**Hand-over after the visit to a riding-school group: stable wheelbarrow**

Their grooms muck out by hand and wear out barrows fast. They want a wheelbarrow for muck, bedding, feed and wet sand. With their sister yards and our dealers, I expect 4,000 a year.

**What it must do**
- Hold at least 160 l, level with the brim, and carry 200 kg.
- With 100 kg levelled in it, muck or wet sand, need no more than 350 N of lift from both hands together.
- Have its grips 550 to 750 mm above the ground when parked.
- Stand by itself. A first forkful of 5 kg landing anywhere on the rim must not upset it empty.
- Empty forwards over the heap, by one person.
- Weigh no more than 23 kg empty.

**What it must fit**
- Parking bays 1,700 mm deep, already built.
- Gateways 850 mm clear.
- The 225 mm scaffold boards that they lay up the muck heap.
- The spare wheels on their shelf: 4.00-8 pneumatic, 400 x 100 mm, rated 200 kg, plain bearing of 17 mm bore, 100 mm long over its flanges.

**Where it lives**
- Outdoors all year, in urine, mud and frost, hosed down daily and bumped up kerbs. Rust at the joints is their main complaint.
- Muck cakes 25 mm thick on the tyre, which must still turn.
- Worn parts must come off with ordinary spanners.

**Price**
Dealers want to sell it at about £120 before tax, so aim at a factory cost under £55.

**Who makes it**
A general farm-equipment works. It can turn, mill, saw, press, fold, bend and weld, cut sheet by laser or plasma, and form or mould plastics. Outside firms supply castings, timber, rubber parts, wheels, fasteners, paint, powder coat, plating and galvanising.

# The design

## What the yard asks of the frame

Positions are measured back from the axle and up from the ground. The cases that matter:

- **Lifted, 2,000 N lying on the floor.** This sizes the rails.
- **Parked, 2,000 N.** This sizes the legs.
- **Tipping.** As the load passes over the axle, the wheel takes nearly everything, about 2,200 N.
- **Empty, 5 kg on the rim.** This sets the feet and the place of the tray.

## One wheel, and a tray behind it

| Choice | Option | Result |
|---|---|---|
| Wheels | two, side by side | two 100 mm tyres fill 200 of the board's 225 mm even if they touch; lost |
| | **one** | 100 mm on the board |
| Tray position | 200 mm further forward, over the wheel | easier to lift, but about 40 N on the front corner upsets it empty; 5 kg is 49 N; lost |
| | **floor behind the wheel, front wall sloping over it** | about 62 N upsets it |
| Tray length | floor 487 mm long | about 185 l, but 100 kg of levelled sand is centred 417 mm back and needs 379 N of lift, or 362 N with handles that use up the bay; lost |
| | **floor 407 mm long** | about 166 l, and 340 N of lift |
| Tray | 1 mm steel | 1.53 m² x 7.85 kg/m² = 12.0 kg, so the barrow comes to about 26 kg; lost |
| | injection-moulded plastic | a large steel tool to repay from 4,000 a year; lost on cost |
| | **vacuum-formed HDPE** | about 6 kg |

The upset figure comes from the triangle of tyre and feet. The empty barrow, 194 N, has its centre about 284 mm behind the axle, which is 125 mm inside the triangle's side. The front corner of the rim lies 391 mm outside it: 194 x 125 / 391 = 62 N. The feet touch 660 mm behind the axle and about 650 mm apart. The legs stay narrower than the tray, so they do not catch gateposts.

The front wall leans 47° from upright and clears the tyre by 37 mm. Mean depth is about 415 mm. From floor, middle and brim areas, 0.415/6 x (0.19 + 4 x 0.41 + 0.64) = 0.171 m³, or about 166 l after corners and walls.

100 kg of wet sand, 59 l at 1,700 kg/m³, lies 202 mm deep. From the areas at its bottom, middle and top, and their centres, it is centred (0.185 x 412 + 4 x 0.29 x 376 + 0.40 x 341) / (0.185 + 4 x 0.29 + 0.40) = 372 mm behind the axle. The lift allows (350 x 1,236 - 194 x 284) / 981 = 385 mm.

## Rails that lift, prop and tip

Each side has one tube. It props the tray's front rim, turns under at a nose, runs below the floor and rises to the hand. The nose doubles as the tipping skid: it lands at about 55°, and the barrow then rolls on over it. At 90° the front wall slopes 47° downwards. A separate front hoop would add joints just where the frame strikes the ground.

The hands are 1,236 mm behind the axle. A dense load at the floor's middle, 409 mm back, needs 353 N a hand with the empty weight. Spread over the 407 mm floor, it bends each rail with 353 x 0.624 + 353²/(2 x 2,457) = 246 N·m. Tube of 31.75 x 1.6 mm has a section modulus of 1,088 mm³, so the stress is 226 MPa. S235 would have almost nothing left; I take S355.

## Getting from wide rails to a narrow wheel

The rails stand 304 mm apart to support the floor, but the hub is 100 mm long. Upright plates below the rails would need a long axle. With 1,100 N a side, an M12 bolt would see 1,100 x 122 / 170 = 790 MPa, above the 640 MPa yield of class 8.8.

So a channel strut slants in from each rail to an upright eye beside the hub. A steel sleeve, clamped between the eyes, carries the bearing. It is 101 mm long, for 1 mm of end play. The eyes start 102 mm apart so that the wheel slips in after galvanising, and the nut draws them against the sleeve.

## Legs in one piece

Two legs and a cross tube would be three pieces with two more joints. One 26.9 x 1.6 mm tube with six bends does all of it, welded to the rails at four places. Parked, each foot takes about 660 N, 197 mm in plan from the rear crossing: 130 N·m / 760 mm³ = 171 MPa, even if the front limb gave no help. At the edge of the 5 mm vents I expect up to about 250 MPa, just past the yield of S235, so the bow is of S355 like the rails. Round tubes touch only at a point there, so gussets straddle the crossing on both sides of each rail.

## Holding plastic to steel

The floor lies on the rails, and three 5 mm flutes in it rest on two cross bearers. The outer flutes sink the 4.5 mm bolt heads below the floor, clear of the shovel. A steel bar under the front rim joins the rail tops. Slots in the steel run lengthwise in the bearers and crosswise in the bar, to take up the tray's shrinkage and the frame's welding error.

## Materials and processes

| Piece | Material | Process and what it asks |
|---|---|---|
| Rails | S355 tube | mandrel bent at one radius, 95 mm; top pressed flat; vents and drains for zinc |
| Leg bow | S355 tube | bent at 95 mm; ends coped; vents and drains |
| Struts | S355 sheet, 2.66 mm | blanked, pressed, trimmed; low flanges, round corners |
| Bearers | S355 sheet, 2.66 mm | laser cut, folded; 3 mm inner radius |
| Gussets | S355 sheet, 2.66 mm | laser cut from the bearers' stock |
| Rim bar | S235 plate, 6.35 mm | laser cut |
| Feet | S235 flat bar | sawn |
| Tray | HDPE, 4 mm mean | formed in a hollow tool, so the underside that meets the frame is exact; draft and large radii |
| Grips | TPE | moulded; low rings that strip off the core |
| Sleeve | S355 tube | turned, zinc plated |

Paint cannot reach the inside of the tubes, so the welded frame is hot-dip galvanised, about 60 µm.

**Bought:** the complete wheel, rated for at least 225 kg, M12 x 130 axle bolt, M8 carriage bolts, washers and lock nuts. Tools for our own rim and tyre could not be repaid at this price.

## Order of assembly

1. Jig the leg bow, feet, rails, gussets, bearers, rim bar and struts; weld.
2. Galvanise and clear the holes.
3. Grease the wheel's bearing, insert the sleeve, lift the wheel between the struts and tighten the axle to 30 Nm.
4. Push on the grips.
5. Lower the tray, drop in its bolts and tighten from below to 5 Nm, the rim's first.

## Check against the brief

The model that follows doesn't yet have the bolted wear parts or the galvanised bolts called for below. They hold up its release, because the brief demands them.

| Target | Verdict |
|---|---|
| 160 l | met, about 166 l |
| 200 kg | tubes met by calculation when lifted and parked, 226 MPa at most in S355; not shown for the struts, the plastic floor, or the noses as a full load rolls over them, all to be worked out before release; I expect up to about 250 MPa beside the gusset welds and at the edge of the leg bow's 5 mm vents, both to be tested under repeated loads; the leg bow's bending in S355 to be tried |
| Lift of 350 N at 100 kg | met with sand, centred 372 mm back when levelled: (981 x 372 + 194 x 284) / 1,236 = 340 N; filled to the brim with muck, centred 316 mm back, 295 N |
| Grips 550 to 750 mm | met, 661 mm |
| 5 kg on the rim | met at rest, about 62 N against 49 N; a thrown forkful to be tested |
| Emptying forwards | geometry met; the push that one person needs to bring a full load over the noses isn't worked out yet; sliding of wet muck to be tested |
| 23 kg | met, about 20 kg |
| Bay 1,700 mm | met, 1,643 mm |
| Gateway 850 mm | met, 756 mm |
| Board 225 mm | met, 100 mm tyre |
| Spare wheel | fit met: 0.2 mm running play, 1 mm end play; load open until the maker of the yard's spares confirms it |
| 25 mm of muck on the tyre | met, 37 mm at the nearest place |
| Rust, kerbs | to be tested; the bolts are only zinc plated, much thinner than the frame's zinc, and must become galvanised ones with nuts and washers to suit |
| Ordinary spanners | met for tray and wheel, 13 and 18 mm; **missed for the foot pads and the rails' noses**, which belong to the welded frame; the pads, and a wear shoe on the front of each nose, clear of its drain hole, must be bolted on, within the 3 kg of weight still free; how they seat on the bent tubes, and whether the tubes can bear bolt holes there, has to be worked out |
| £55 | not costed, which must be done before release; the formed tray and bought wheel serve it |

Weak spots, which all stay open:

- **Kerb blows.** The edges of the leg bow's 8 mm vents and the struts' coped edges are the first places to watch; if they crack in the kerb test, the vents must move or the steel be thicker.
- **Wheel rating.** Tipping a full load briefly puts about a tenth more than 200 kg on the wheel. We buy one of the same size rated for at least 225 kg (2,200 / 9.81 = 224), and the maker of the yard's spares must confirm that load before any is fitted.
- **Tray corners.** They form thinner than the 4 mm mean; the first trays must be measured there.
- **Bearing.** Only the bush flanges keep dirt out. A seal there, or a greasing interval that stands up to daily hosing, has to be settled.
- **Balance.** Once lifted, only the hands keep the barrow upright. The grooms must try it with 200 kg on their boards.

design.py (build123d, millimetres) builds the pieces and their assembly, and ends with product, the parts list, where each made piece names the folder of its shop programs. Its other words: bodies: what moves as one, the first standing still; joins: how the copies of a body hold; joints: a tree, each at 0 in the pose drawn; flexible: thin and springy; rolls: how it runs on the floor; rocks: how it rocks; order: each copy with the way it comes from, and how far; show: about six seconds of the product at work; along: threaded on before the wire is fixed; carries: the load of its use; yearly: how many are made in a year; spec: the ratings, loads, sizes and flows of such a product.

FILE: design.py
"""Single-wheel stable wheelbarrow. The axle lies along x at y = 0; the handles point to +y."""
from math import cos, pi, radians, sin, sqrt, tan

from build123d import *


# Wheel, bought complete; built along z
TYRE_D, TYRE_W, TYRE_WALL, INNER_WALL = 400, 100, 6, 1.5  # walls of tyre and inner tube
GROOVES, GROOVE_STEP, GROOVE_W, GROOVE_DEPTH, KERB_ANGLE = 9, 11, 2.5, 2.5, 62
BEAD_D, BEAD_W, BEAD_T = 202, 62, 9  # standard 8 inch bead seat and flange gap of a 4.00-8 tyre
RIM_T, RIM_R, RIM_D, RIM_DRAFT, RIM_LIP, RIM_FLARE = 1.5, 3, 222, 3, 2.5, 25
WELL_D, WELL_W, WELL_R, DOME_D, CROWN_D, DOME_H, DOME_R = 176, 34, 5, 136, 50, 16, 30
VALVE_D, VALVE_CAP, VALVE_HOLE, VALVE_Z, VALVE_AT, VALVE_L = 8, 10, 11.5, 8, 74, 30  # bent car valve
HUB_D, HUB_BORE, COLLAR_D, COLLAR_T = 25, 21, 28, 3
BEARING_D, BEARING_L, BUSH_L = 17, 100, 40  # standard 17 x 100 plain bearing of a barrow wheel

# Axle
SLEEVE_D, SLEEVE_BORE, SLEEVE_L, CHAMFER = BEARING_D - 0.2, 12.7, BEARING_L + 1, 0.5  # greased; 0.2 of running play and 1 of end play
AXLE_Z, AXLE_HOLE, AXLE_L, AXLE_THREAD, AXLE_WASHER_T = TYRE_D / 2, 13, 130, 36, 2.5
FORK_PLAY = 1  # lets the wheel in between the galvanised struts, which spring in against the sleeve as the nut is tightened
FORK = (SLEEVE_L + FORK_PLAY) / 2  # from the wheel's middle to each strut
TIP = 55  # degrees that the barrow tips on its tyre, until the rails' noses reach the ground

# Tray
WALL = 4  # the mean of a formed wall; the underside, which meets the frame, is the exact side
FLOOR_FRONT, FLOOR_REAR, FLOOR_HALF, FLOOR_R, TUB_H = 205, 612, 220, 35, 460  # a longer floor would put levelled sand too far back to lift
FRONT_SLOPE, REAR_SLOPE, SIDE_SLOPE, SIDE_CROWN, TAPER = 47, 18, 24, 1100, 3.5
FRONT_R, REAR_R = 60, 55
TOP_R, UNDER_R = (13, 16), (9.5, 12.5)  # the rim's outer edge and inner lip, on its top and on its underside
FLUTE_Y, FLUTE_L, FLUTE_W, FLUTE_H, FLUTE_SLOPE, FLUTE_R = 405, 320, 50, 5, 30, 15  # three flutes stiffen the floor and sink the bolts' heads
BRIM_Y, BRIM_Z, BRIM_FALL, SKIRT, SKIRT_DRAFT = -307, 772, 2, 40, 10
BRIM = [(298, 0, 75), (329, 140, 400), (381, 1080, 55)]  # plan corners: half width, distance from the front, radius
BRIM_PLANE = Plane(Location((0, BRIM_Y, BRIM_Z), (-BRIM_FALL, 0, 0)))
HEM_PLANE = BRIM_PLANE.offset(-SKIRT)
BAR_L, BAR_W, BAR_T, BAR_BACK = 440, 25.4, 6.35, 30  # rim bar

# Six M8 carriage bolts, DIN 603: square holes in the tray and slots in the frame hold their necks
BOLT_X, BOLT_D, BOLT_HEAD_D, BOLT_HEAD_H, NECK_L, FLOOR_BOLT_L, RIM_BOLT_L = 110, 8, 20, 4.5, 5, 25, 30
SQUARE, SLOT_W, SLOT_L, WASHER_T = BOLT_D + 0.5, 9, 20, 2  # the slots run lengthwise in the bearers and crosswise in the rim bar

# Rail: corners of the centre line on the +x side
RAIL_D, TUBE_WALL, BEND_R = 31.75, 1.6, 95
RAIL_X, RAIL_Z, WAIST_Y, KNEE_Y = 152, 318, -60, 835
NOSE, WRIST, HANDLE_END = Vector(178, -347, 283), Vector(328, 1098, 672), Vector(357, 1290, 657)
UPRIGHT_TOP, FLAT_L = BRIM_PLANE.from_local_coords((187, 23, -WALL - BAR_T - 0.6)), 34  # pressed flat; its inner corner meets the rim bar
RAIL = [UPRIGHT_TOP, NOSE, Vector(RAIL_X, WAIST_Y, RAIL_Z), Vector(RAIL_X, KNEE_Y, RAIL_Z), WRIST, HANDLE_END]
RAIL_TOP = RAIL_Z + RAIL_D / 2

# Leg bow: down from the rail, back to the heel, up, and across under both rails
LEG_D, LEG_COPE = 26.9, 8  # each leg's top is coped this deep to the side of its rail
LEG_X, LEG_Y, LEG_TOP, SHIN_Z = RAIL_X - (RAIL_D + LEG_D) / 2 + LEG_COPE, 132, 334, 199  # the leg ends level with the rail's top, so that its seam runs all round the cope
HEEL, HIP = Vector(376, 805, -28), Vector(198, 758, RAIL_Z - (RAIL_D + LEG_D) / 2 + 0.4)  # the rails cross just past the start of the hip bends
LEG = [Vector(LEG_X, LEG_Y, LEG_TOP), Vector(LEG_X, LEG_Y, SHIN_Z), HEEL, HIP]
BOW = LEG + [Vector(-corner.X, corner.Y, corner.Z) for corner in reversed(LEG)]
FOOT_L, FOOT_W, FOOT_T, FOOT_AT = 32, 12.7, 6.35, 697  # the pad lies along the tube, this far from its end
GUSSET_L, GUSSET_H, GUSSET_R, GUSSET_LIFT, GUSSET_PLAY = 44, 29, 3, 2, 0.1  # one each side of a rail, astride the bow
GUSSET_RISE = 0.6  # the outer one rides this much higher, on the slope of the hip bend

# Zinc vents, drilled through one wall: distance along the tube, direction, diameter
RAIL_VENTS = [(100, (0, 1, 0), 10), (374, (0, -1, 0), 4), (441, (0, -1, -1), 6)]  # the first, behind the upright
LEG_VENTS = [(60, (0, -1, 0), 5), (908, (-0.4, -0.9, -0.3), 8), (1156, (0, -1, -0.2), 6)]  # those in the cross tube point a little down, so that the drill passes under the legs
RAIL_DRAIN, LEG_DRAIN = (520, (0, 0, -1), 6), (727, (0, 0, -1), 8)  # water leaves at the lowest point of each nose and heel
RAIL_HOLES, LEG_HOLES = [*RAIL_VENTS, RAIL_DRAIN], [*LEG_VENTS, LEG_DRAIN]

# Struts and bearers
SHEET, SHEET_R = 2.66, 3
STRUT_W, STRUT_DEPTH, STRUT_DROP, STRUT_SLANT, STRUT_R, STRUT_CORNER = 76, 22, 20, 45, 10, 6
STRUT_SHORT = 2  # the coped flanges end this far short of the rail's centre
STRUT_RAIL = Vector(RAIL_X - FORK, RAIL_Z - AXLE_Z)  # the rail's centre, from the strut's axle hole
FLOOR_Z, BEARER_Z = RAIL_TOP, RAIL_TOP - FLUTE_H  # the floor lies on the rails, and its flutes on the bearers
BEARER_Y, BEARER_W, BEARER_H, BEARER_END, TAB_W = (365, 520), 50, 16, RAIL_X - RAIL_D / 2, 38
TAB_END = RAIL_X - sqrt((RAIL_D / 2) ** 2 - (BEARER_Z - SHEET - RAIL_Z) ** 2)  # the web reaches on to the rail's shoulder

# Grip
GRIP_D, GRIP_L, GUARD_D, GUARD_T = 36, 115, 55, 5
GRIP_BORE, GRIP_LEAD, GRIP_END, BARBS, BARB_PITCH, BARB_H = 30, 2, 3, 3, 27, 0.25  # the bore and its rings stretch onto the rail
RIBS, RIB_PITCH, RIB_R = 10, 9, 1

FLOOR_BOLTS = [Location((x, y, BEARER_Z)) for y in BEARER_Y for x in (-BOLT_X, BOLT_X)]  # on the tray's underside
RIM_BOLTS = [BRIM_PLANE.location * Pos(x, BAR_BACK, -WALL) for x in (-BOLT_X, BOLT_X)]
BASE, HANG = (Align.CENTER, Align.CENTER, Align.MIN), (Align.CENTER, Align.CENTER, Align.MAX)


def across(point, side):
    return Vector(side * point.X, point.Y, point.Z)


def centre_line(corners):
    with BuildLine() as path:
        FilletPolyline(*corners, radius=BEND_R)
    return path.wire()


def tube_plane(corners, distance, way, side):
    """A plane on the tube's centre line, with x along the tube and z out through its wall."""
    line = centre_line(corners)
    at, along, way = line @ (distance / line.length), line % (distance / line.length), Vector(way)
    return Plane(across(at, side), x_dir=across(along, side), z_dir=across(way - along * way.dot(along), side))


def vent_planes(corners, vents, side):
    return [(tube_plane(corners, distance, way, side), d) for distance, way, d in vents]


def make_rail(side):
    corners = [across(corner, side) for corner in RAIL]
    down = (corners[1] - corners[0]).normalized()
    top = Plane(corners[0], x_dir=Vector(1, 0, 0) - down * down.X, z_dir=down)
    flat_w, round_again = pi * (RAIL_D - TUBE_WALL) / 2 + TUBE_WALL, top.offset(FLAT_L + 1.2 * RAIL_D)
    path = centre_line([round_again.origin, *corners[1:]])
    with BuildPart() as rail:
        with BuildSketch(top):
            SlotOverall(flat_w, 2 * TUBE_WALL)
        extrude(amount=FLAT_L)
        for wall, mode in ((0, Mode.ADD), (TUBE_WALL, Mode.SUBTRACT)):
            with BuildSketch(top.offset(FLAT_L)):
                SlotOverall(flat_w - 2 * wall, 2 * TUBE_WALL - 1.9 * wall)
            with BuildSketch(round_again):
                Circle(RAIL_D / 2 - wall)
            loft(mode=mode)
        with BuildSketch(round_again):
            Circle(RAIL_D / 2)
            Circle(RAIL_D / 2 - TUBE_WALL, mode=Mode.SUBTRACT)
        sweep(path=path)
        for plane, d in vent_planes(RAIL, RAIL_HOLES, side):
            with Locations(plane):
                Cylinder(d / 2, RAIL_D, align=BASE, mode=Mode.SUBTRACT)
    return rail.part


def make_right_rail():
    return make_rail(1)


def make_left_rail():
    return make_rail(-1)


def make_leg_bow():
    with BuildPart() as bow:
        with BuildSketch(Plane(LEG[0])):
            Circle(LEG_D / 2)
            Circle(LEG_D / 2 - TUBE_WALL, mode=Mode.SUBTRACT)
        sweep(path=centre_line(BOW))
        for plane, d in vent_planes(BOW, LEG_HOLES, 1) + vent_planes(BOW, LEG_HOLES, -1):
            with Locations(plane):
                Cylinder(d / 2, LEG_D, align=BASE, mode=Mode.SUBTRACT)
        with Locations(Plane.XZ.offset(-LEG_Y)), Locations((-RAIL_X, RAIL_Z), (RAIL_X, RAIL_Z)):
            Hole(RAIL_D / 2, LEG_D)  # copes
    return bow.part


def make_foot():
    with BuildPart() as foot:
        Box(FOOT_L, FOOT_W, FOOT_T, align=BASE)
    return foot.part


def gusset_outline():
    """The gusset about the middle of the tube that it straddles."""
    with BuildSketch() as outline:
        with Locations((0, GUSSET_LIFT + GUSSET_H / 2)):
            RectangleRounded(GUSSET_L, GUSSET_H, GUSSET_R)
        Circle(LEG_D / 2 + GUSSET_PLAY, mode=Mode.SUBTRACT)
    return outline.sketch


def make_gusset():
    with BuildPart() as gusset:
        extrude(gusset_outline(), SHEET / 2, both=True)
    return gusset.part


def strut_line(inset, past=0):
    """Foot, kink and top of the strut in x and z, at a depth from the face that looks at the wheel."""
    up = Vector(sin(radians(STRUT_SLANT)), cos(radians(STRUT_SLANT)))
    top = STRUT_RAIL + up * (past - STRUT_SHORT) + Vector(up.Y, -up.X) * (inset - SHEET / 2)
    return [Vector(inset, -STRUT_DROP - past), top - up * ((top.X - inset) / up.X), top]


def strut_form(inset, open_side, past=0):
    """The strut's channel as a solid bar: its outside at inset 0, its hollow at one thickness."""
    web = strut_line(inset, past)
    with BuildPart() as form:
        with BuildSketch(Plane.XZ) as side:
            Polygon(*open_side, *reversed(web), align=None)
            fillet(side.vertices().sort_by_distance(web[1])[0], STRUT_R - inset)
        extrude(amount=STRUT_W / 2 - inset, both=True)
        fillet(form.faces().filter_by(GeomType.CYLINDER)[0].edges().filter_by(GeomType.CIRCLE), SHEET_R + SHEET - inset)
    return form.part


def make_strut():
    with BuildPart() as strut:
        add(strut_form(0, strut_line(STRUT_DEPTH)))
        add(strut_form(SHEET, strut_line(STRUT_DEPTH)), mode=Mode.SUBTRACT)
        fillet(strut.edges().filter_by(Axis.Y).group_by(Axis.Z)[0].group_by(Axis.X)[-1], STRUT_CORNER)
        with Locations(Plane.XZ * Pos(STRUT_RAIL)):
            Hole(RAIL_D / 2, STRUT_W)  # coped to the rail
        with Locations(Plane.YZ):
            Hole(AXLE_HOLE / 2, 2 * SHEET)
    return strut.part


def make_bearer():
    with BuildPart() as bearer:
        with BuildSketch(Plane.YZ):
            with Locations((0, -BEARER_H)):
                RectangleRounded(BEARER_W, 2 * BEARER_H, SHEET_R + SHEET)
                RectangleRounded(BEARER_W - 2 * SHEET, 2 * (BEARER_H - SHEET), SHEET_R, mode=Mode.SUBTRACT)
            split(bisect_by=Plane.XZ.offset(BEARER_H), keep=Keep.BOTTOM)
        extrude(amount=BEARER_END, both=True)
        with BuildSketch():
            Rectangle(2 * TAB_END, TAB_W)
        extrude(amount=-SHEET)
        with BuildSketch(), GridLocations(2 * BOLT_X, 0, 2, 1):
            SlotOverall(SLOT_L, SLOT_W, rotation=90)
        extrude(amount=-SHEET, mode=Mode.SUBTRACT)
    return bearer.part


def make_rim_bar():
    with BuildPart() as bar:
        with BuildSketch():
            RectangleRounded(BAR_L, BAR_W, SHEET_R)
            with GridLocations(2 * BOLT_X, 0, 2, 1):
                SlotOverall(SLOT_L, SLOT_W, mode=Mode.SUBTRACT)
        extrude(amount=-BAR_T)
    return bar.part


def tub(inset):
    """The tray's body as a solid: its outside at inset 0, its room at one wall."""
    front = [(FLOOR_FRONT - z * tan(radians(FRONT_SLOPE)) + inset / cos(radians(FRONT_SLOPE)), FLOOR_Z + z) for z in (TUB_H, inset)]
    rear = [(FLOOR_REAR + z * tan(radians(REAR_SLOPE)) - inset / cos(radians(REAR_SLOPE)), FLOOR_Z + z) for z in (inset, TUB_H)]
    with BuildPart() as body:
        with BuildSketch(Plane.YZ):
            Polygon(*front, *rear, align=None)
        extrude(amount=2 * FLOOR_HALF, both=True)
        for side in (1, -1):  # crowned side walls that open toward the rear
            foot = Location((side * FLOOR_HALF, FLOOR_FRONT, FLOOR_Z), (0, 0, -side * TAPER))
            with Locations(foot * Rot(0, side * SIDE_SLOPE, 0) * Pos(-side * SIDE_CROWN, 0, 0) * Rot(90, 0, 90)):
                Cylinder(SIDE_CROWN - inset, 2 * SIDE_CROWN, mode=Mode.INTERSECT)
        for end, radius in ((0, FRONT_R), (-1, REAR_R)):
            wall = body.faces().filter_by(GeomType.PLANE).sort_by(Axis.Y)[end]
            fillet(wall.edges().filter_by(GeomType.ELLIPSE), radius - inset)
        fillet(body.faces().sort_by(Axis.Z)[0].edges(), FLOOR_R - inset)
        narrower = 2 * inset * tan(radians(FLUTE_SLOPE / 2))
        with BuildSketch(Plane.XY.offset(FLOOR_Z + inset)), Locations((0, FLUTE_Y)), GridLocations(BOLT_X, 0, 3, 1):
            SlotOverall(FLUTE_L - narrower, FLUTE_W - narrower, rotation=90)
        extrude(amount=-FLUTE_H, taper=90 - FLUTE_SLOPE)
        floor = body.faces().filter_by(Plane.XY).group_by(Axis.Z)[1][0]
        fillet([edge for wire in floor.inner_wires() for edge in wire.edges()], FLUTE_R + inset)
        fillet(body.edges().group_by(Axis.Z)[0], FLUTE_R + WALL - inset)
    return body.part


def brim_plan(inset):
    """The tray's outline at the lower edge of its rim."""
    with BuildSketch() as plan:
        Polygon(*[(x, y) for x, y, _ in BRIM], *[(-x, y) for x, y, _ in reversed(BRIM)], align=None)
        for x, y, radius in BRIM:
            fillet([plan.vertices().sort_by_distance((side * x, y))[0] for side in (1, -1)], radius)
        offset(amount=-inset)
    return plan.sketch


def brim(inset, edge_r, lip_r, past=0):
    """The turned-down rim as a solid ring: its top side at inset 0, its underside at one wall."""
    with BuildPart() as ring:
        with BuildSketch(HEM_PLANE.offset(-past)):
            add(brim_plan(inset / cos(radians(SKIRT_DRAFT))))
        extrude(amount=past + SKIRT - inset)
        draft(ring.faces().filter_by(BRIM_PLANE, reverse=True), HEM_PLANE, SKIRT_DRAFT)
        fillet(ring.faces().filter_by(BRIM_PLANE).sort_by(Axis.Z)[-1].edges(), edge_r)
        add(tub(WALL - inset), mode=Mode.SUBTRACT)
        fillet(ring.faces().filter_by(BRIM_PLANE).sort_by(Axis.Z)[-1].inner_wires()[0].edges(), lip_r)
    return ring.part


def make_tray():
    with BuildPart() as tray:
        add(tub(0))
        add(tub(WALL), mode=Mode.SUBTRACT)
        split(bisect_by=HEM_PLANE, keep=Keep.BOTTOM)
        add(brim(0, *TOP_R) - brim(WALL, *UNDER_R))
        with Locations(*FLOOR_BOLTS, *RIM_BOLTS):
            Box(SQUARE, SQUARE, 4 * WALL, mode=Mode.SUBTRACT)
    return tray.part


def make_wheel_rim():
    """Two dishes back to back on a hub tube. Each has a crown, dome, web, well, bead seat, flange and flared lip."""
    well, seat, lip = (WELL_D / 2 + tan(radians(RIM_DRAFT)) * WELL_W / 2, WELL_W / 2), BEAD_D / 2, Vector(RIM_D / 2 - RIM_LIP, BEAD_W / 2)
    corners = [(0, DOME_H), (CROWN_D / 2, DOME_H), (DOME_D / 2, 0), (WELL_D / 2, 0), well, (seat, WELL_W / 2), (seat, BEAD_W / 2),
               lip, lip + Vector(RIM_LIP, 0).rotate(Axis.Z, RIM_FLARE)]
    with BuildPart() as rim:
        with BuildSketch(Plane.XZ):
            with BuildLine():
                FilletPolyline(*corners, radius=[DOME_R, DOME_R, RIM_R + RIM_T, WELL_R, RIM_R + RIM_T, RIM_R, RIM_R + RIM_T])
                offset(amount=RIM_T, side=Side.LEFT)
            make_face()
            mirror(about=Plane.XZ)
        revolve()
        Cylinder(HUB_D / 2, BEARING_L - 2 * COLLAR_T)
        Hole(HUB_BORE / 2)
        with Locations(Plane.YZ.offset(WELL_D / 2) * Pos(0, VALVE_Z)):
            Hole(VALVE_HOLE / 2, 4 * RIM_T)
    return rim.part


def make_bush():
    with BuildPart() as bush:
        Cylinder(HUB_BORE / 2, BUSH_L, align=HANG)
        Cylinder(COLLAR_D / 2, COLLAR_T, align=HANG)
        Hole(BEARING_D / 2)
    return bush.part


def make_sleeve():
    with BuildPart() as sleeve:
        Cylinder(SLEEVE_D / 2, SLEEVE_L)
        chamfer(sleeve.edges().filter_by(GeomType.CIRCLE), CHAMFER)
        Hole(SLEEVE_BORE / 2)
    return sleeve.part


def make_grip():
    with BuildPart() as grip:
        with BuildSketch(Plane.XZ) as section:
            Rectangle(GRIP_D / 2, GRIP_L, align=Align.MIN)
            fillet(section.vertices().group_by(Axis.Y)[-1].sort_by(Axis.X)[-1], 2 * GRIP_END)
            Rectangle(GUARD_D / 2, GUARD_T, align=Align.MIN)
            fillet(section.vertices().group_by(Axis.X)[-1], 2 * RIB_R)
            with Locations((GRIP_D / 2, (GRIP_L + GUARD_T) / 2)), GridLocations(0, RIB_PITCH, 1, RIBS):
                Circle(RIB_R)
            Rectangle(GRIP_BORE / 2, GRIP_L - GRIP_END, align=Align.MIN, mode=Mode.SUBTRACT)
            chamfer(section.vertices().group_by(Axis.Y)[0].sort_by(Axis.X)[0], GRIP_LEAD)
            with Locations((GRIP_BORE / 2 + RIB_R - BARB_H, GRIP_L / 2)), GridLocations(0, BARB_PITCH, 1, BARBS):
                Circle(RIB_R)
        revolve()
    return grip.part


def make_tyre():
    with BuildPart() as tyre:
        with BuildSketch(Plane.XZ) as section:
            with Locations((BEAD_D / 2, 0)):
                Rectangle(TYRE_W / 2, BEAD_W, align=(Align.MIN, Align.CENTER))
            fillet(section.vertices().group_by(Axis.X)[0], RIM_R)
            with Locations(((TYRE_D - TYRE_W) / 2, 0)):
                Circle(TYRE_W / 2)
                with PolarLocations(TYRE_W / 2, 2, -KERB_ANGLE, 2 * KERB_ANGLE, endpoint=True):
                    Circle(GROOVE_W / 4)
                with PolarLocations(TYRE_W / 2, GROOVES, -GROOVE_STEP * (GROOVES - 1) / 2, GROOVE_STEP * GROOVES):
                    Rectangle(2 * GROOVE_DEPTH, GROOVE_W, mode=Mode.SUBTRACT)
                Circle(TYRE_W / 2 - TYRE_WALL, mode=Mode.SUBTRACT)
            with Locations((BEAD_D / 2, 0)):
                Rectangle(TYRE_W / 2, BEAD_W - 2 * BEAD_T, mode=Mode.SUBTRACT)  # open between the beads
        revolve()
    return tyre.part


def make_inner_tube():
    well = WELL_D / 2 + 2
    with BuildPart() as tube:
        with BuildSketch(Plane.XZ):
            for wall, mode in ((0, Mode.ADD), (INNER_WALL, Mode.SUBTRACT)):
                with Locations(((TYRE_D - TYRE_W) / 2, 0)):
                    Circle(TYRE_W / 2 - TYRE_WALL - wall, mode=mode)
                with Locations((well + TYRE_W / 4, 0)):
                    RectangleRounded(TYRE_W / 2 - 2 * wall, WELL_W - 4 - 2 * wall, RIM_R, mode=mode)
        revolve()
        with BuildLine() as stem:
            FilletPolyline((well + 1, 0, VALVE_Z), (VALVE_AT, 0, VALVE_Z), (VALVE_AT, 0, VALVE_Z + VALVE_L), radius=VALVE_D)
        with BuildSketch(Plane(stem.line @ 0, z_dir=stem.line % 0)):
            Circle(VALVE_D / 2)
        sweep(path=stem.wire())
        with Locations(stem.line @ 1):
            Cylinder(VALVE_CAP / 2, VALVE_CAP, align=HANG)  # the valve and its cap are one with the tube
    return tube.part


def make_bolt(d, length, flats, head):
    with BuildPart() as bolt:
        add(make_hexagon(flats, head))
        Cylinder(d / 2, length, align=HANG)
    return bolt.part


def make_hexagon(flats, height):
    with BuildPart() as hexagon:
        Cylinder(0.58 * flats, height, align=BASE)
        chamfer(hexagon.edges().filter_by(GeomType.CIRCLE), 0.085 * flats)
        with BuildSketch():
            RegularPolygon(flats / 2, 6, major_radius=False)
        extrude(amount=height, mode=Mode.INTERSECT)
    return hexagon.part


def make_lock_nut(d, flats, height, overall):
    with BuildPart() as nut:
        add(make_hexagon(flats, height))
        Cylinder(0.45 * flats, overall, align=BASE)
        Hole(d / 2)
    return nut.part

def make_carriage_bolt(length):
    dome = (BOLT_HEAD_D**2 / 4 + BOLT_HEAD_H**2) / (2 * BOLT_HEAD_H)
    with BuildPart() as bolt:
        with Locations((0, 0, BOLT_HEAD_H - dome)):
            Sphere(dome)
        split(bisect_by=Plane.XY)
        Box(BOLT_D, BOLT_D, NECK_L, align=HANG)
        Cylinder(BOLT_D / 2, length, align=HANG)
    return bolt.part


def make_washer(bore, d, thickness):
    with BuildPart() as washer:
        Cylinder(d / 2, thickness, align=BASE)
        Hole(bore / 2)
    return washer.part

if __name__ == "__main__":
    right, left = Location((0, 0, AXLE_Z), (0, 90, 0)), Location((0, 0, AXLE_Z), (0, -90, 0))
    cheek, over = FORK + SHEET, Rot(180, 0, 0)
    handles = [Plane(across(HANDLE_END, side), z_dir=across(HANDLE_END - WRIST, side)).location for side in (1, -1)]
    soles = [tube_plane(BOW, FOOT_AT, (0, 0, -1), side).offset(LEG_D / 2).location for side in (1, -1)]
    flanks = [(Plane.YZ.offset(side * (RAIL_X + way * (RAIL_D + SHEET) / 2)), rise) for side in (1, -1) for way, rise in ((1, GUSSET_RISE), (-1, 0))]
    hips = [Location(centre_line(BOW).intersect(flank).sort_by(Axis.Y)[-1].center() + (0, 0, rise), flank.location.orientation) for flank, rise in flanks]
    seats = [at * Pos(0, 0, -steel) * over for places, steel in ((FLOOR_BOLTS, SHEET), (RIM_BOLTS, BAR_T)) for at in places]
    foot, gusset, strut, bearer, bush, grip = make_foot(), make_gusset(), make_strut(), make_bearer(), make_bush(), make_grip()
    floor_bolt, rim_bolt, nut = make_carriage_bolt(FLOOR_BOLT_L), make_carriage_bolt(RIM_BOLT_L), make_lock_nut(BOLT_D, 13, 6.8, 9.2)
    washer, axle_washer = make_washer(8.4, 24, WASHER_T), make_washer(13, 24, AXLE_WASHER_T)
    assembly = Compound(children=[
        make_right_rail(),  # Right rail-1
        make_left_rail(),  # Left rail-1
        make_leg_bow(),  # Leg bow-1
        *[at * foot for at in soles],  # Foot
        *[at * gusset for at in hips],  # Gusset
        *[Rot(0, 0, turn) * Pos(FORK, 0, AXLE_Z) * strut for turn in (0, 180)],  # Strut
        *[Pos(0, y, BEARER_Z) * bearer for y in BEARER_Y],  # Bearer
        BRIM_PLANE.location * Pos(0, BAR_BACK, -WALL) * make_rim_bar(),  # Rim bar-1
        make_tray(),  # Tray-1
        *[at * Pos(0, 0, WALL) * floor_bolt for at in FLOOR_BOLTS],  # Tray bolt
        *[at * Pos(0, 0, WALL) * rim_bolt for at in RIM_BOLTS],  # Rim bolt
        *[at * washer for at in seats],  # Tray washer
        *[at * Pos(0, 0, WASHER_T) * nut for at in seats],  # Tray nut
        *[at * Pos(0, 0, GRIP_END - GRIP_L) * grip for at in handles],  # Grip
        left * make_wheel_rim(),  # Wheel rim-1
        *[at * Pos(0, 0, BEARING_L / 2) * bush for at in (right, left)],  # Bush
        right * make_tyre(),  # Tyre-1
        left * make_inner_tube(),  # Inner tube-1
        right * make_sleeve(),  # Sleeve-1
        right * Pos(0, 0, cheek + AXLE_WASHER_T) * make_bolt(12, AXLE_L, 18, 7.5),  # Axle bolt-1
        *[at * Pos(0, 0, cheek) * axle_washer for at in (right, left)],  # Axle washer
        left * Pos(0, 0, cheek + AXLE_WASHER_T) * make_lock_nut(12, 18, 10.8, 14.4),  # Axle nut-1
    ])


def copies(name, count):
    return [f"{name}-{n + 1}" for n in range(count)]


def bolt(name, grams, d, pitch, length, threaded):
    thread = {"male": True, "d": d, "pitch": pitch, "from": [0, 0, -length], "to": [0, 0, threaded - length]}
    return {"bought": name, "material": "zinc steel", "finish": "zinc steel", "grams": grams, "threads": [thread]}


S235 = {"material": "mild steel S235", "finish": "zinc steel"}
S355 = {"material": "structural steel S355", "finish": "zinc steel"}
WHEEL = {"bought": "pneumatic barrow wheel 4.00-8, 400 x 100, steel rim, plain bearing 17 x 100, rated for at least 225 kg"}
WHEEL_PARTS = ["Wheel rim-1", *copies("Bush", 2), "Tyre-1", "Inner tube-1"]
RAILS = {"Right rail-1": 1, "Left rail-1": -1}

product = {
    "name": "Stable wheelbarrow, 165 l",
    "yearly": 4000,
    "pieces": {
        "Right rail": {"folder": "right_rail", **S355},
        "Left rail": {"folder": "left_rail", **S355},
        "Leg bow": {"folder": "leg_bow", **S355},
        "Foot": {"folder": "foot", **S235},
        "Gusset": {"folder": "gusset", **S355},
        "Strut": {"folder": "strut", **S355},
        "Bearer": {"folder": "bearer", **S355},
        "Rim bar": {"folder": "rim_bar", **S235},
        "Tray": {"folder": "tray", "material": "HDPE", "finish": "#2b2c2b plastic"},
        "Grip": {"folder": "grip", "material": "TPE", "finish": "black plastic"},
        "Sleeve": {"folder": "sleeve", **S355},
        "Wheel rim": {**WHEEL, "material": "steel DC01", "finish": "#9b1c26 paint", "grams": 1400},
        "Bush": {**WHEEL, "material": "PA6", "finish": "black plastic", "grams": 6},
        "Tyre": {**WHEEL, "material": "rubber", "finish": "black rubber", "grams": 1700},
        "Inner tube": {**WHEEL, "material": "butyl rubber", "finish": "black rubber", "grams": 330, "flexible": True},
        "Axle bolt": bolt("hexagon bolt with plain shank M12 x 130, ISO 4014, class 8.8, zinc plated", 128, 12, 1.75, AXLE_L, AXLE_THREAD),
        "Axle washer": {"bought": "ISO7089 M12"},
        "Axle nut": {"bought": "ISO7040 M12"},
        "Tray bolt": bolt("carriage bolt M8 x 25, DIN 603, class 4.6, zinc plated", 15, BOLT_D, 1.25, FLOOR_BOLT_L, 18.75),
        "Rim bolt": bolt("carriage bolt M8 x 30, DIN 603, class 4.6, zinc plated", 17, BOLT_D, 1.25, RIM_BOLT_L, 22),
        "Tray washer": {"bought": "large or penny washer ISO7093 M8, 24 x 2, zinc steel", "material": "zinc steel", "finish": "zinc steel", "grams": 6},
        "Tray nut": {"bought": "ISO7040 M8"},
    },
    "bodies": {"frame": ["Right rail-1"], "wheel": WHEEL_PARTS},
    "joins": [
        # MIG welds in the frame jig
        *[[rail, other, "weld"] for n, rail in enumerate(RAILS, 1) for other in ("Leg bow-1", "Rim bar-1", f"Strut-{n}", *copies("Bearer", 2))],
        *[[foot, "Leg bow-1", "weld"] for foot in copies("Foot", 2)],
        *[[f"Gusset-{2 * n - k}", tube, "weld"] for n, rail in enumerate(RAILS, 1) for k in (1, 0) for tube in (rail, "Leg bow-1")],
        *[[f"Grip-{n}", rail, "press"] for n, rail in enumerate(RAILS, 1)],
    ],
    "joints": [{"name": "wheel", "type": "hinge", "on": "frame", "moves": "wheel", "at": [0, 0, AXLE_Z], "axis": [1, 0, 0]}],
    "rolls": {"along": [0, -1, 0], "wheels": [["wheel", "Tyre-1"]]},
    "rocks": {"axis": [1, 0, 0], "centre": [0, 0, AXLE_Z], "range": [0, TIP]},
    "order": [
        {"put": ["Leg bow-1"]},
        {"put": copies("Foot", 2), "from": [0, 0, -1], "travel": 30},
        *[{"put": [rail], "from": [side, 0, 0], "travel": 100} for rail, side in RAILS.items()],
        {"put": copies("Gusset", 4), "from": [0, 0, 1], "travel": 50},
        {"put": copies("Bearer", 2), "from": [0, 0, 1], "travel": 50},
        {"put": ["Rim bar-1"], "from": [0, 0, 1], "travel": 30},
        *[{"put": [f"Strut-{n}"], "from": [-side, 0, -1], "travel": 30} for n, side in enumerate(RAILS.values(), 1)],
        {"group": "wheel", "steps": [
            {"put": WHEEL_PARTS},
            {"put": ["Sleeve-1"], "from": [1, 0, 0], "travel": 110},  # greased, with the room between the bushes packed as a store
        ]},
        {"put": ["@wheel"], "from": [0, 0, -1], "travel": 420},
        *[{"put": [f"Axle washer-{n}"], "from": [side, 0, 0], "travel": 40} for n, side in enumerate(RAILS.values(), 1)],
        {"put": ["Axle bolt-1"], "from": [1, 0, 0], "travel": 150},
        {"put": ["Axle nut-1"], "from": [-1, 0, 0], "travel": 40},  # 30 Nm draws the struts against the sleeve
        *[{"put": [f"Grip-{n}"], "from": list(across(HANDLE_END - WRIST, side).normalized()), "travel": GRIP_L + 10} for n, side in enumerate(RAILS.values(), 1)],
        {"put": ["Tray-1"], "from": [0, 0, 1], "travel": 450},
        {"put": copies("Tray bolt", 4), "from": [0, 0, 1], "travel": 40},
        {"put": copies("Rim bolt", 2), "from": list(BRIM_PLANE.z_dir), "travel": 40},
        # 5 Nm on each nut, the rim's first: 13 MPa under the heads, which the plastic bears
        *[{"put": copies(name, 6)[4:], "from": list(-BRIM_PLANE.z_dir), "travel": 40} for name in ("Tray washer", "Tray nut")],
        *[{"put": copies(name, 4), "from": [0, 0, -1], "travel": 30} for name in ("Tray washer", "Tray nut")],
    ],
    "show": [{"move": {"rock": 8}, "seconds": 1}, {"move": {"roll": 900}, "seconds": 2.5}, {"move": {"rock": TIP}, "seconds": 1.5}, {"move": {"rock": 0}, "seconds": 1.5}],
    "carries": [{"on": ["Tray-1"], "newtons": 2000}],
    "spec": {"size": [None, 1640, None], "grams": 19900},
}
